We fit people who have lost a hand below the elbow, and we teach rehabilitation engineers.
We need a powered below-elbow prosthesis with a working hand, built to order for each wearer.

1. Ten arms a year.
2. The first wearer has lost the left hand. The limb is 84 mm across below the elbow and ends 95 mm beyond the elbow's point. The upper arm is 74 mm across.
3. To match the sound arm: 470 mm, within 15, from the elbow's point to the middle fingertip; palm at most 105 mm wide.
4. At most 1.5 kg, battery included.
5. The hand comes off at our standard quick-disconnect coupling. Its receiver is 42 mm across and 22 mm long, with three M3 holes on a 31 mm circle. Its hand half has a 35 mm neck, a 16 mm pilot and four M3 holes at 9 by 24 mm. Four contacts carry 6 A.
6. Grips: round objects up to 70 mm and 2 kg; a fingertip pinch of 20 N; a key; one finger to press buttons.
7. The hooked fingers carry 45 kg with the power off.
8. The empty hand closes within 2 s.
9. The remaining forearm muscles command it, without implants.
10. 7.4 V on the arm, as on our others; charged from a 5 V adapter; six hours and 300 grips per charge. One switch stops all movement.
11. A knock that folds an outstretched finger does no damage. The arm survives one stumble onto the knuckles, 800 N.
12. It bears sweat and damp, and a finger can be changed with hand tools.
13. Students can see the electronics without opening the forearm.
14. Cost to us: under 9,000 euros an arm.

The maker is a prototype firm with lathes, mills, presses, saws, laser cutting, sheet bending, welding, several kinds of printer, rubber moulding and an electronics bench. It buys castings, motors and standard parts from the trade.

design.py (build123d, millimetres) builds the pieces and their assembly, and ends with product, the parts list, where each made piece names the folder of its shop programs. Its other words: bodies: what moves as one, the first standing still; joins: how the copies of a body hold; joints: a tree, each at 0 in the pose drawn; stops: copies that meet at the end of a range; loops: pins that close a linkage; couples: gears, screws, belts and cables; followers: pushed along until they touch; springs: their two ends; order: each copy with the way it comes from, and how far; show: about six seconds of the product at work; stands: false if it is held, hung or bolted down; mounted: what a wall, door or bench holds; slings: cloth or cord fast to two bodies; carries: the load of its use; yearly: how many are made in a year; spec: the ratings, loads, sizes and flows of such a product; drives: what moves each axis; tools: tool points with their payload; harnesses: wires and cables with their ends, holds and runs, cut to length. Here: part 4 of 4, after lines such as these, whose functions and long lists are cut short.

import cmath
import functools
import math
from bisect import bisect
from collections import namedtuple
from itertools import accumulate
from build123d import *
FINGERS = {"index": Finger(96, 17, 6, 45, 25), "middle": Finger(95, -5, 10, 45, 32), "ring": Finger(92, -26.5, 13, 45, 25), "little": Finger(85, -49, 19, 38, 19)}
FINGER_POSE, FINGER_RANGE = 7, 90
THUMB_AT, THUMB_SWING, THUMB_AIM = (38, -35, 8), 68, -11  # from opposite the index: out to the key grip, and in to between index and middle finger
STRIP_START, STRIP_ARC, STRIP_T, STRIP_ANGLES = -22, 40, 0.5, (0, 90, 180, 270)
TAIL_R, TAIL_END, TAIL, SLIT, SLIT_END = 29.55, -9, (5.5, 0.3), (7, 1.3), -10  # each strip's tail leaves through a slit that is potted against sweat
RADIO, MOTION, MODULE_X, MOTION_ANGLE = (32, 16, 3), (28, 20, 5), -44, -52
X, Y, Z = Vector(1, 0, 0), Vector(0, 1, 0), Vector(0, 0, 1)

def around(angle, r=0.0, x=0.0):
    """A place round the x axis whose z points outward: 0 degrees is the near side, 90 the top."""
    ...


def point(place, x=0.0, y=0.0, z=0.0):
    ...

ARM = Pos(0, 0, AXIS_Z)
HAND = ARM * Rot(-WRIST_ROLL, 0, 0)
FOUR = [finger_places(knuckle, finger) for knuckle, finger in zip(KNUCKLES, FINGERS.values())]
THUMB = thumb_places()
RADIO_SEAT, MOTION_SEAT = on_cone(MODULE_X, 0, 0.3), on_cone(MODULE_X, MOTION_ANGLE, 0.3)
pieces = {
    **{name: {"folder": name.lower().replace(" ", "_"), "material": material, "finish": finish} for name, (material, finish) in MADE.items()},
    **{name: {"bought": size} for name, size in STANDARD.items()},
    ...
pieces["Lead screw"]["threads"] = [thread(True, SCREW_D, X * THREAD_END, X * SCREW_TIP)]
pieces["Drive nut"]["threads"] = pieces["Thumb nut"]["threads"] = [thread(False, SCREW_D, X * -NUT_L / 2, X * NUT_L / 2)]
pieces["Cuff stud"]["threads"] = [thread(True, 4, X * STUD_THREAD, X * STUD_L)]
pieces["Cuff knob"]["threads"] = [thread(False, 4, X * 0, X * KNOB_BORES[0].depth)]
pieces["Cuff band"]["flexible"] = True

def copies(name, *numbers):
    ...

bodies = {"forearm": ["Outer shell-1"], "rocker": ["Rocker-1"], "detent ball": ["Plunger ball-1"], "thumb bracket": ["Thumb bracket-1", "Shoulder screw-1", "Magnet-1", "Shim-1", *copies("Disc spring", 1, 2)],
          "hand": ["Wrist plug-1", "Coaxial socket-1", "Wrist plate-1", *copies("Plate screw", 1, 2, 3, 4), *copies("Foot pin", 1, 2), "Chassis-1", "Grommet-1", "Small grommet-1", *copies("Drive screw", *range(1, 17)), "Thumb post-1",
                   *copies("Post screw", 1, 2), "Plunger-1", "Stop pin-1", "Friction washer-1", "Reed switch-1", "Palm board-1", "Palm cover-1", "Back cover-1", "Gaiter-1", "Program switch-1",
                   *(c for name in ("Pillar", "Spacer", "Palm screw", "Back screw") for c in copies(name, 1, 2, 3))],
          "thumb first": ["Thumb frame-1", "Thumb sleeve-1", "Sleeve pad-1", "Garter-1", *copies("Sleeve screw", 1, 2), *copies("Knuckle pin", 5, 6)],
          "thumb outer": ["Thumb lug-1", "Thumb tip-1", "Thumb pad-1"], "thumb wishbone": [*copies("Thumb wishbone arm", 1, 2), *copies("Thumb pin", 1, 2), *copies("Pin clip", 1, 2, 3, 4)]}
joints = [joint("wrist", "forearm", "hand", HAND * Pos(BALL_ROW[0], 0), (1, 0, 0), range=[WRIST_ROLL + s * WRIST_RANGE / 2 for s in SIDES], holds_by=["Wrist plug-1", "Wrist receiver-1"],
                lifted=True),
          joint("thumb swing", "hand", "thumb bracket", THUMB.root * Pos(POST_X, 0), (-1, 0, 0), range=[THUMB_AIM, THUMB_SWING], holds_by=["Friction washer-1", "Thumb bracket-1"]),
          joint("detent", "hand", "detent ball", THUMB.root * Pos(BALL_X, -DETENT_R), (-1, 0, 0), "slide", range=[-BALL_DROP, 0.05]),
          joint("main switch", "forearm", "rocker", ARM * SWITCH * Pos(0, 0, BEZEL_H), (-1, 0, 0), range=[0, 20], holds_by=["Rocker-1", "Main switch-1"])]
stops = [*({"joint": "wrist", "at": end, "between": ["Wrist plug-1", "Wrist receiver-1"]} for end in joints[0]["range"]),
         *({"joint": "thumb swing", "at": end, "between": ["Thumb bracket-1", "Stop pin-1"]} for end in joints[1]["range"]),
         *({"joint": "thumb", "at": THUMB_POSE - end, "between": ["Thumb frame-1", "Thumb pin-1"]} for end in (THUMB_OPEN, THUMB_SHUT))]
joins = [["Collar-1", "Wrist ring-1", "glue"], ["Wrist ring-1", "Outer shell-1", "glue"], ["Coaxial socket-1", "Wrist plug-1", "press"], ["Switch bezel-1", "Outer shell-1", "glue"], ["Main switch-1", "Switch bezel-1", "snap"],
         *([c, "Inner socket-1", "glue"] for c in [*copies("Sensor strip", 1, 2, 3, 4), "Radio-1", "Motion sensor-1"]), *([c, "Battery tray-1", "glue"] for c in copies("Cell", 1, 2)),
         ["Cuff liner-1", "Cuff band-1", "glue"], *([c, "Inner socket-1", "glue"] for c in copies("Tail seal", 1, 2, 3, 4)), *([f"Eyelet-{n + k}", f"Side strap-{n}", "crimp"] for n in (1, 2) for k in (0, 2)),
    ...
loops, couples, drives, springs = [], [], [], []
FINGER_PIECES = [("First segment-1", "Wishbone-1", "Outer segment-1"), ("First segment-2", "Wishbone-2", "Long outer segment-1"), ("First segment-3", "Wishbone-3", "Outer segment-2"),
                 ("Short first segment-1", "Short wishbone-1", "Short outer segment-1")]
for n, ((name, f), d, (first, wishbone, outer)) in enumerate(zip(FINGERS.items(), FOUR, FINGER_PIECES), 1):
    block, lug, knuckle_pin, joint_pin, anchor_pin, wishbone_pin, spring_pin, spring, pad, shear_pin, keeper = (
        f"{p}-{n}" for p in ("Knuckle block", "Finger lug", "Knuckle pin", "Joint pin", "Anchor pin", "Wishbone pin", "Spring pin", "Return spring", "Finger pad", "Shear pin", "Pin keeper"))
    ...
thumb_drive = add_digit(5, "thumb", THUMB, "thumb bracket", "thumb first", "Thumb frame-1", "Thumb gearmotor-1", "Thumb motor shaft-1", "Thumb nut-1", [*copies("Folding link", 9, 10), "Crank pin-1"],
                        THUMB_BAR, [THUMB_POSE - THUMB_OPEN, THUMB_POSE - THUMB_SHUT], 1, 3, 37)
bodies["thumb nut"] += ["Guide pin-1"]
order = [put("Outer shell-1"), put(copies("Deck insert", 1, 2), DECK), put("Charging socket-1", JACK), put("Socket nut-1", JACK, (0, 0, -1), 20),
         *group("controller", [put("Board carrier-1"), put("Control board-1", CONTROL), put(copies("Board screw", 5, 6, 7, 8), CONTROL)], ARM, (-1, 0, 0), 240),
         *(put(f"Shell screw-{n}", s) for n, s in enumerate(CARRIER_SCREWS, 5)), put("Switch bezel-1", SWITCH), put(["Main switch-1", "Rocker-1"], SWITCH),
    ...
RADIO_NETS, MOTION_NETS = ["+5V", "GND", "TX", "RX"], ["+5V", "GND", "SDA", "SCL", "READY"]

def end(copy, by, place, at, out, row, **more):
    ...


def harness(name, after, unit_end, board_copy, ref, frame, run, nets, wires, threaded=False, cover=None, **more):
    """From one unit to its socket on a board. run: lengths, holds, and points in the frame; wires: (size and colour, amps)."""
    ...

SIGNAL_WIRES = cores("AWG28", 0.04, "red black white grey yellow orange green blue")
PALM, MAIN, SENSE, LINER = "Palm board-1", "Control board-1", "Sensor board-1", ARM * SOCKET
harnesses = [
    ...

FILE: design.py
    harness("Radio", "@socket", end("Radio-1", "lead", LINER * RADIO_SEAT, (RADIO[0] / 2, 0, 1.8), (1, 0, 0), (0, 1, 0), pitch=1.2), MAIN, "J7", ARM,
            [125, (-175, -35, 8), (-150, -14, 19), (-128, -5, 23), (-118, -1, 31)], RADIO_NETS, SIGNAL_WIRES),
    harness("Motion sensor", "@socket", end("Motion sensor-1", "lead", LINER * MOTION_SEAT, (MOTION[0] / 2, 0, 2.5), (1, 0, 0), (0, 1, 0), pitch=1.2), MAIN, "J8", ARM,
            [145, (-175, -22, -20), (-150, -9, 11), (-116, -5, 18), (-104, -2, 30)], MOTION_NETS, SIGNAL_WIRES),
    *(harness(f"Sensor tail {n}", SENSE, end(f"Sensor strip-{n}", "lead", LINER * around(angle), (TAIL_END, 0, TAIL_R), (1, 0, 0), (0, 1, 0)), SENSE, f"J{n}", LINER * around(angle),
              [22, (3, 0, 29)], [], [], cables=[{"kind": "FFC 10-way 0.5 pitch", "from": "unit", "to": "plug", "amps": 0.01}]) for n, angle in enumerate(STRIP_ANGLES, 1))]

HOOK_LOAD = 441  # newtons: 45 kg on the hooked fingers, with the arm hanging
product = {
    "name": "Below-elbow powered prosthesis with a five-motor hand",
    "yearly": 10,  # fitted to order by a laboratory and its prosthetist
    "pieces": pieces, "bodies": bodies, "joins": joins, "joints": joints, "stops": stops, "loops": loops, "couples": couples, "springs": springs, "drives": drives, "order": order, "harnesses": harnesses,
    "followers": [{"joint": "detent", "between": ["Plunger ball-1", "Thumb bracket-1"], "toward": -1}],
    "slings": [["Gaiter-1", "hand", "thumb first"]],
    "tools": [*({"on": outer, "at": point(d.outer, f.middle / 2, -6), "payload_kg": 0.5} for d, f, (_, _, outer) in zip(FOUR, FINGERS.values(), FINGER_PIECES)),
              {"on": "Thumb pad-1", "at": point(THUMB.outer, 20, -7), "payload_kg": 0.5}],  # what each digit lifts under power; the locked screws carry 45 kg on the four fingers
    "carries": [{"on": copies("Knuckle block", 1, 2, 3, 4), "newtons": HOOK_LOAD, "way": X}],
    "show": [{"move": {"thumb": -30, "thumb swing": THUMB_AIM, **{name: -FINGER_POSE for name in FINGERS}}, "seconds": 0.8},  # open
             {"move": {"thumb": -18, **{name: 30 for name in FINGERS}}, "seconds": 0.6},  # power grip round a bottle
             {"move": {"thumb": 5.5, "index": 31.5, "middle": 31.5, "ring": 75, "little": 75}, "seconds": 1},  # tripod
             {"move": {"thumb": -20, **{name: 0 for name in FINGERS}}, "seconds": 0.8},
             {"move": {"thumb swing": THUMB_SWING, "wrist": 60}, "seconds": 0.8},
             {"move": {"thumb": 11, "index": 43, "middle": 58, "ring": 75, "little": 75}, "seconds": 1},  # key grip
             {"move": {"thumb": 0, **{name: 0 for name in FINGERS}}, "seconds": 0.9},
             {"move": {"thumb swing": 0, "wrist": 0}, "seconds": 0.8}],
    "spec": {"grams": 1200, "volts": 7.4,
             "loads": [{"on": "Chassis-1", "newtons": HOOK_LOAD, "way": X, "at": point(HAND, 110, -36, -15)}]},
    "stands": False, "mounted": ["Inner socket-1"]}
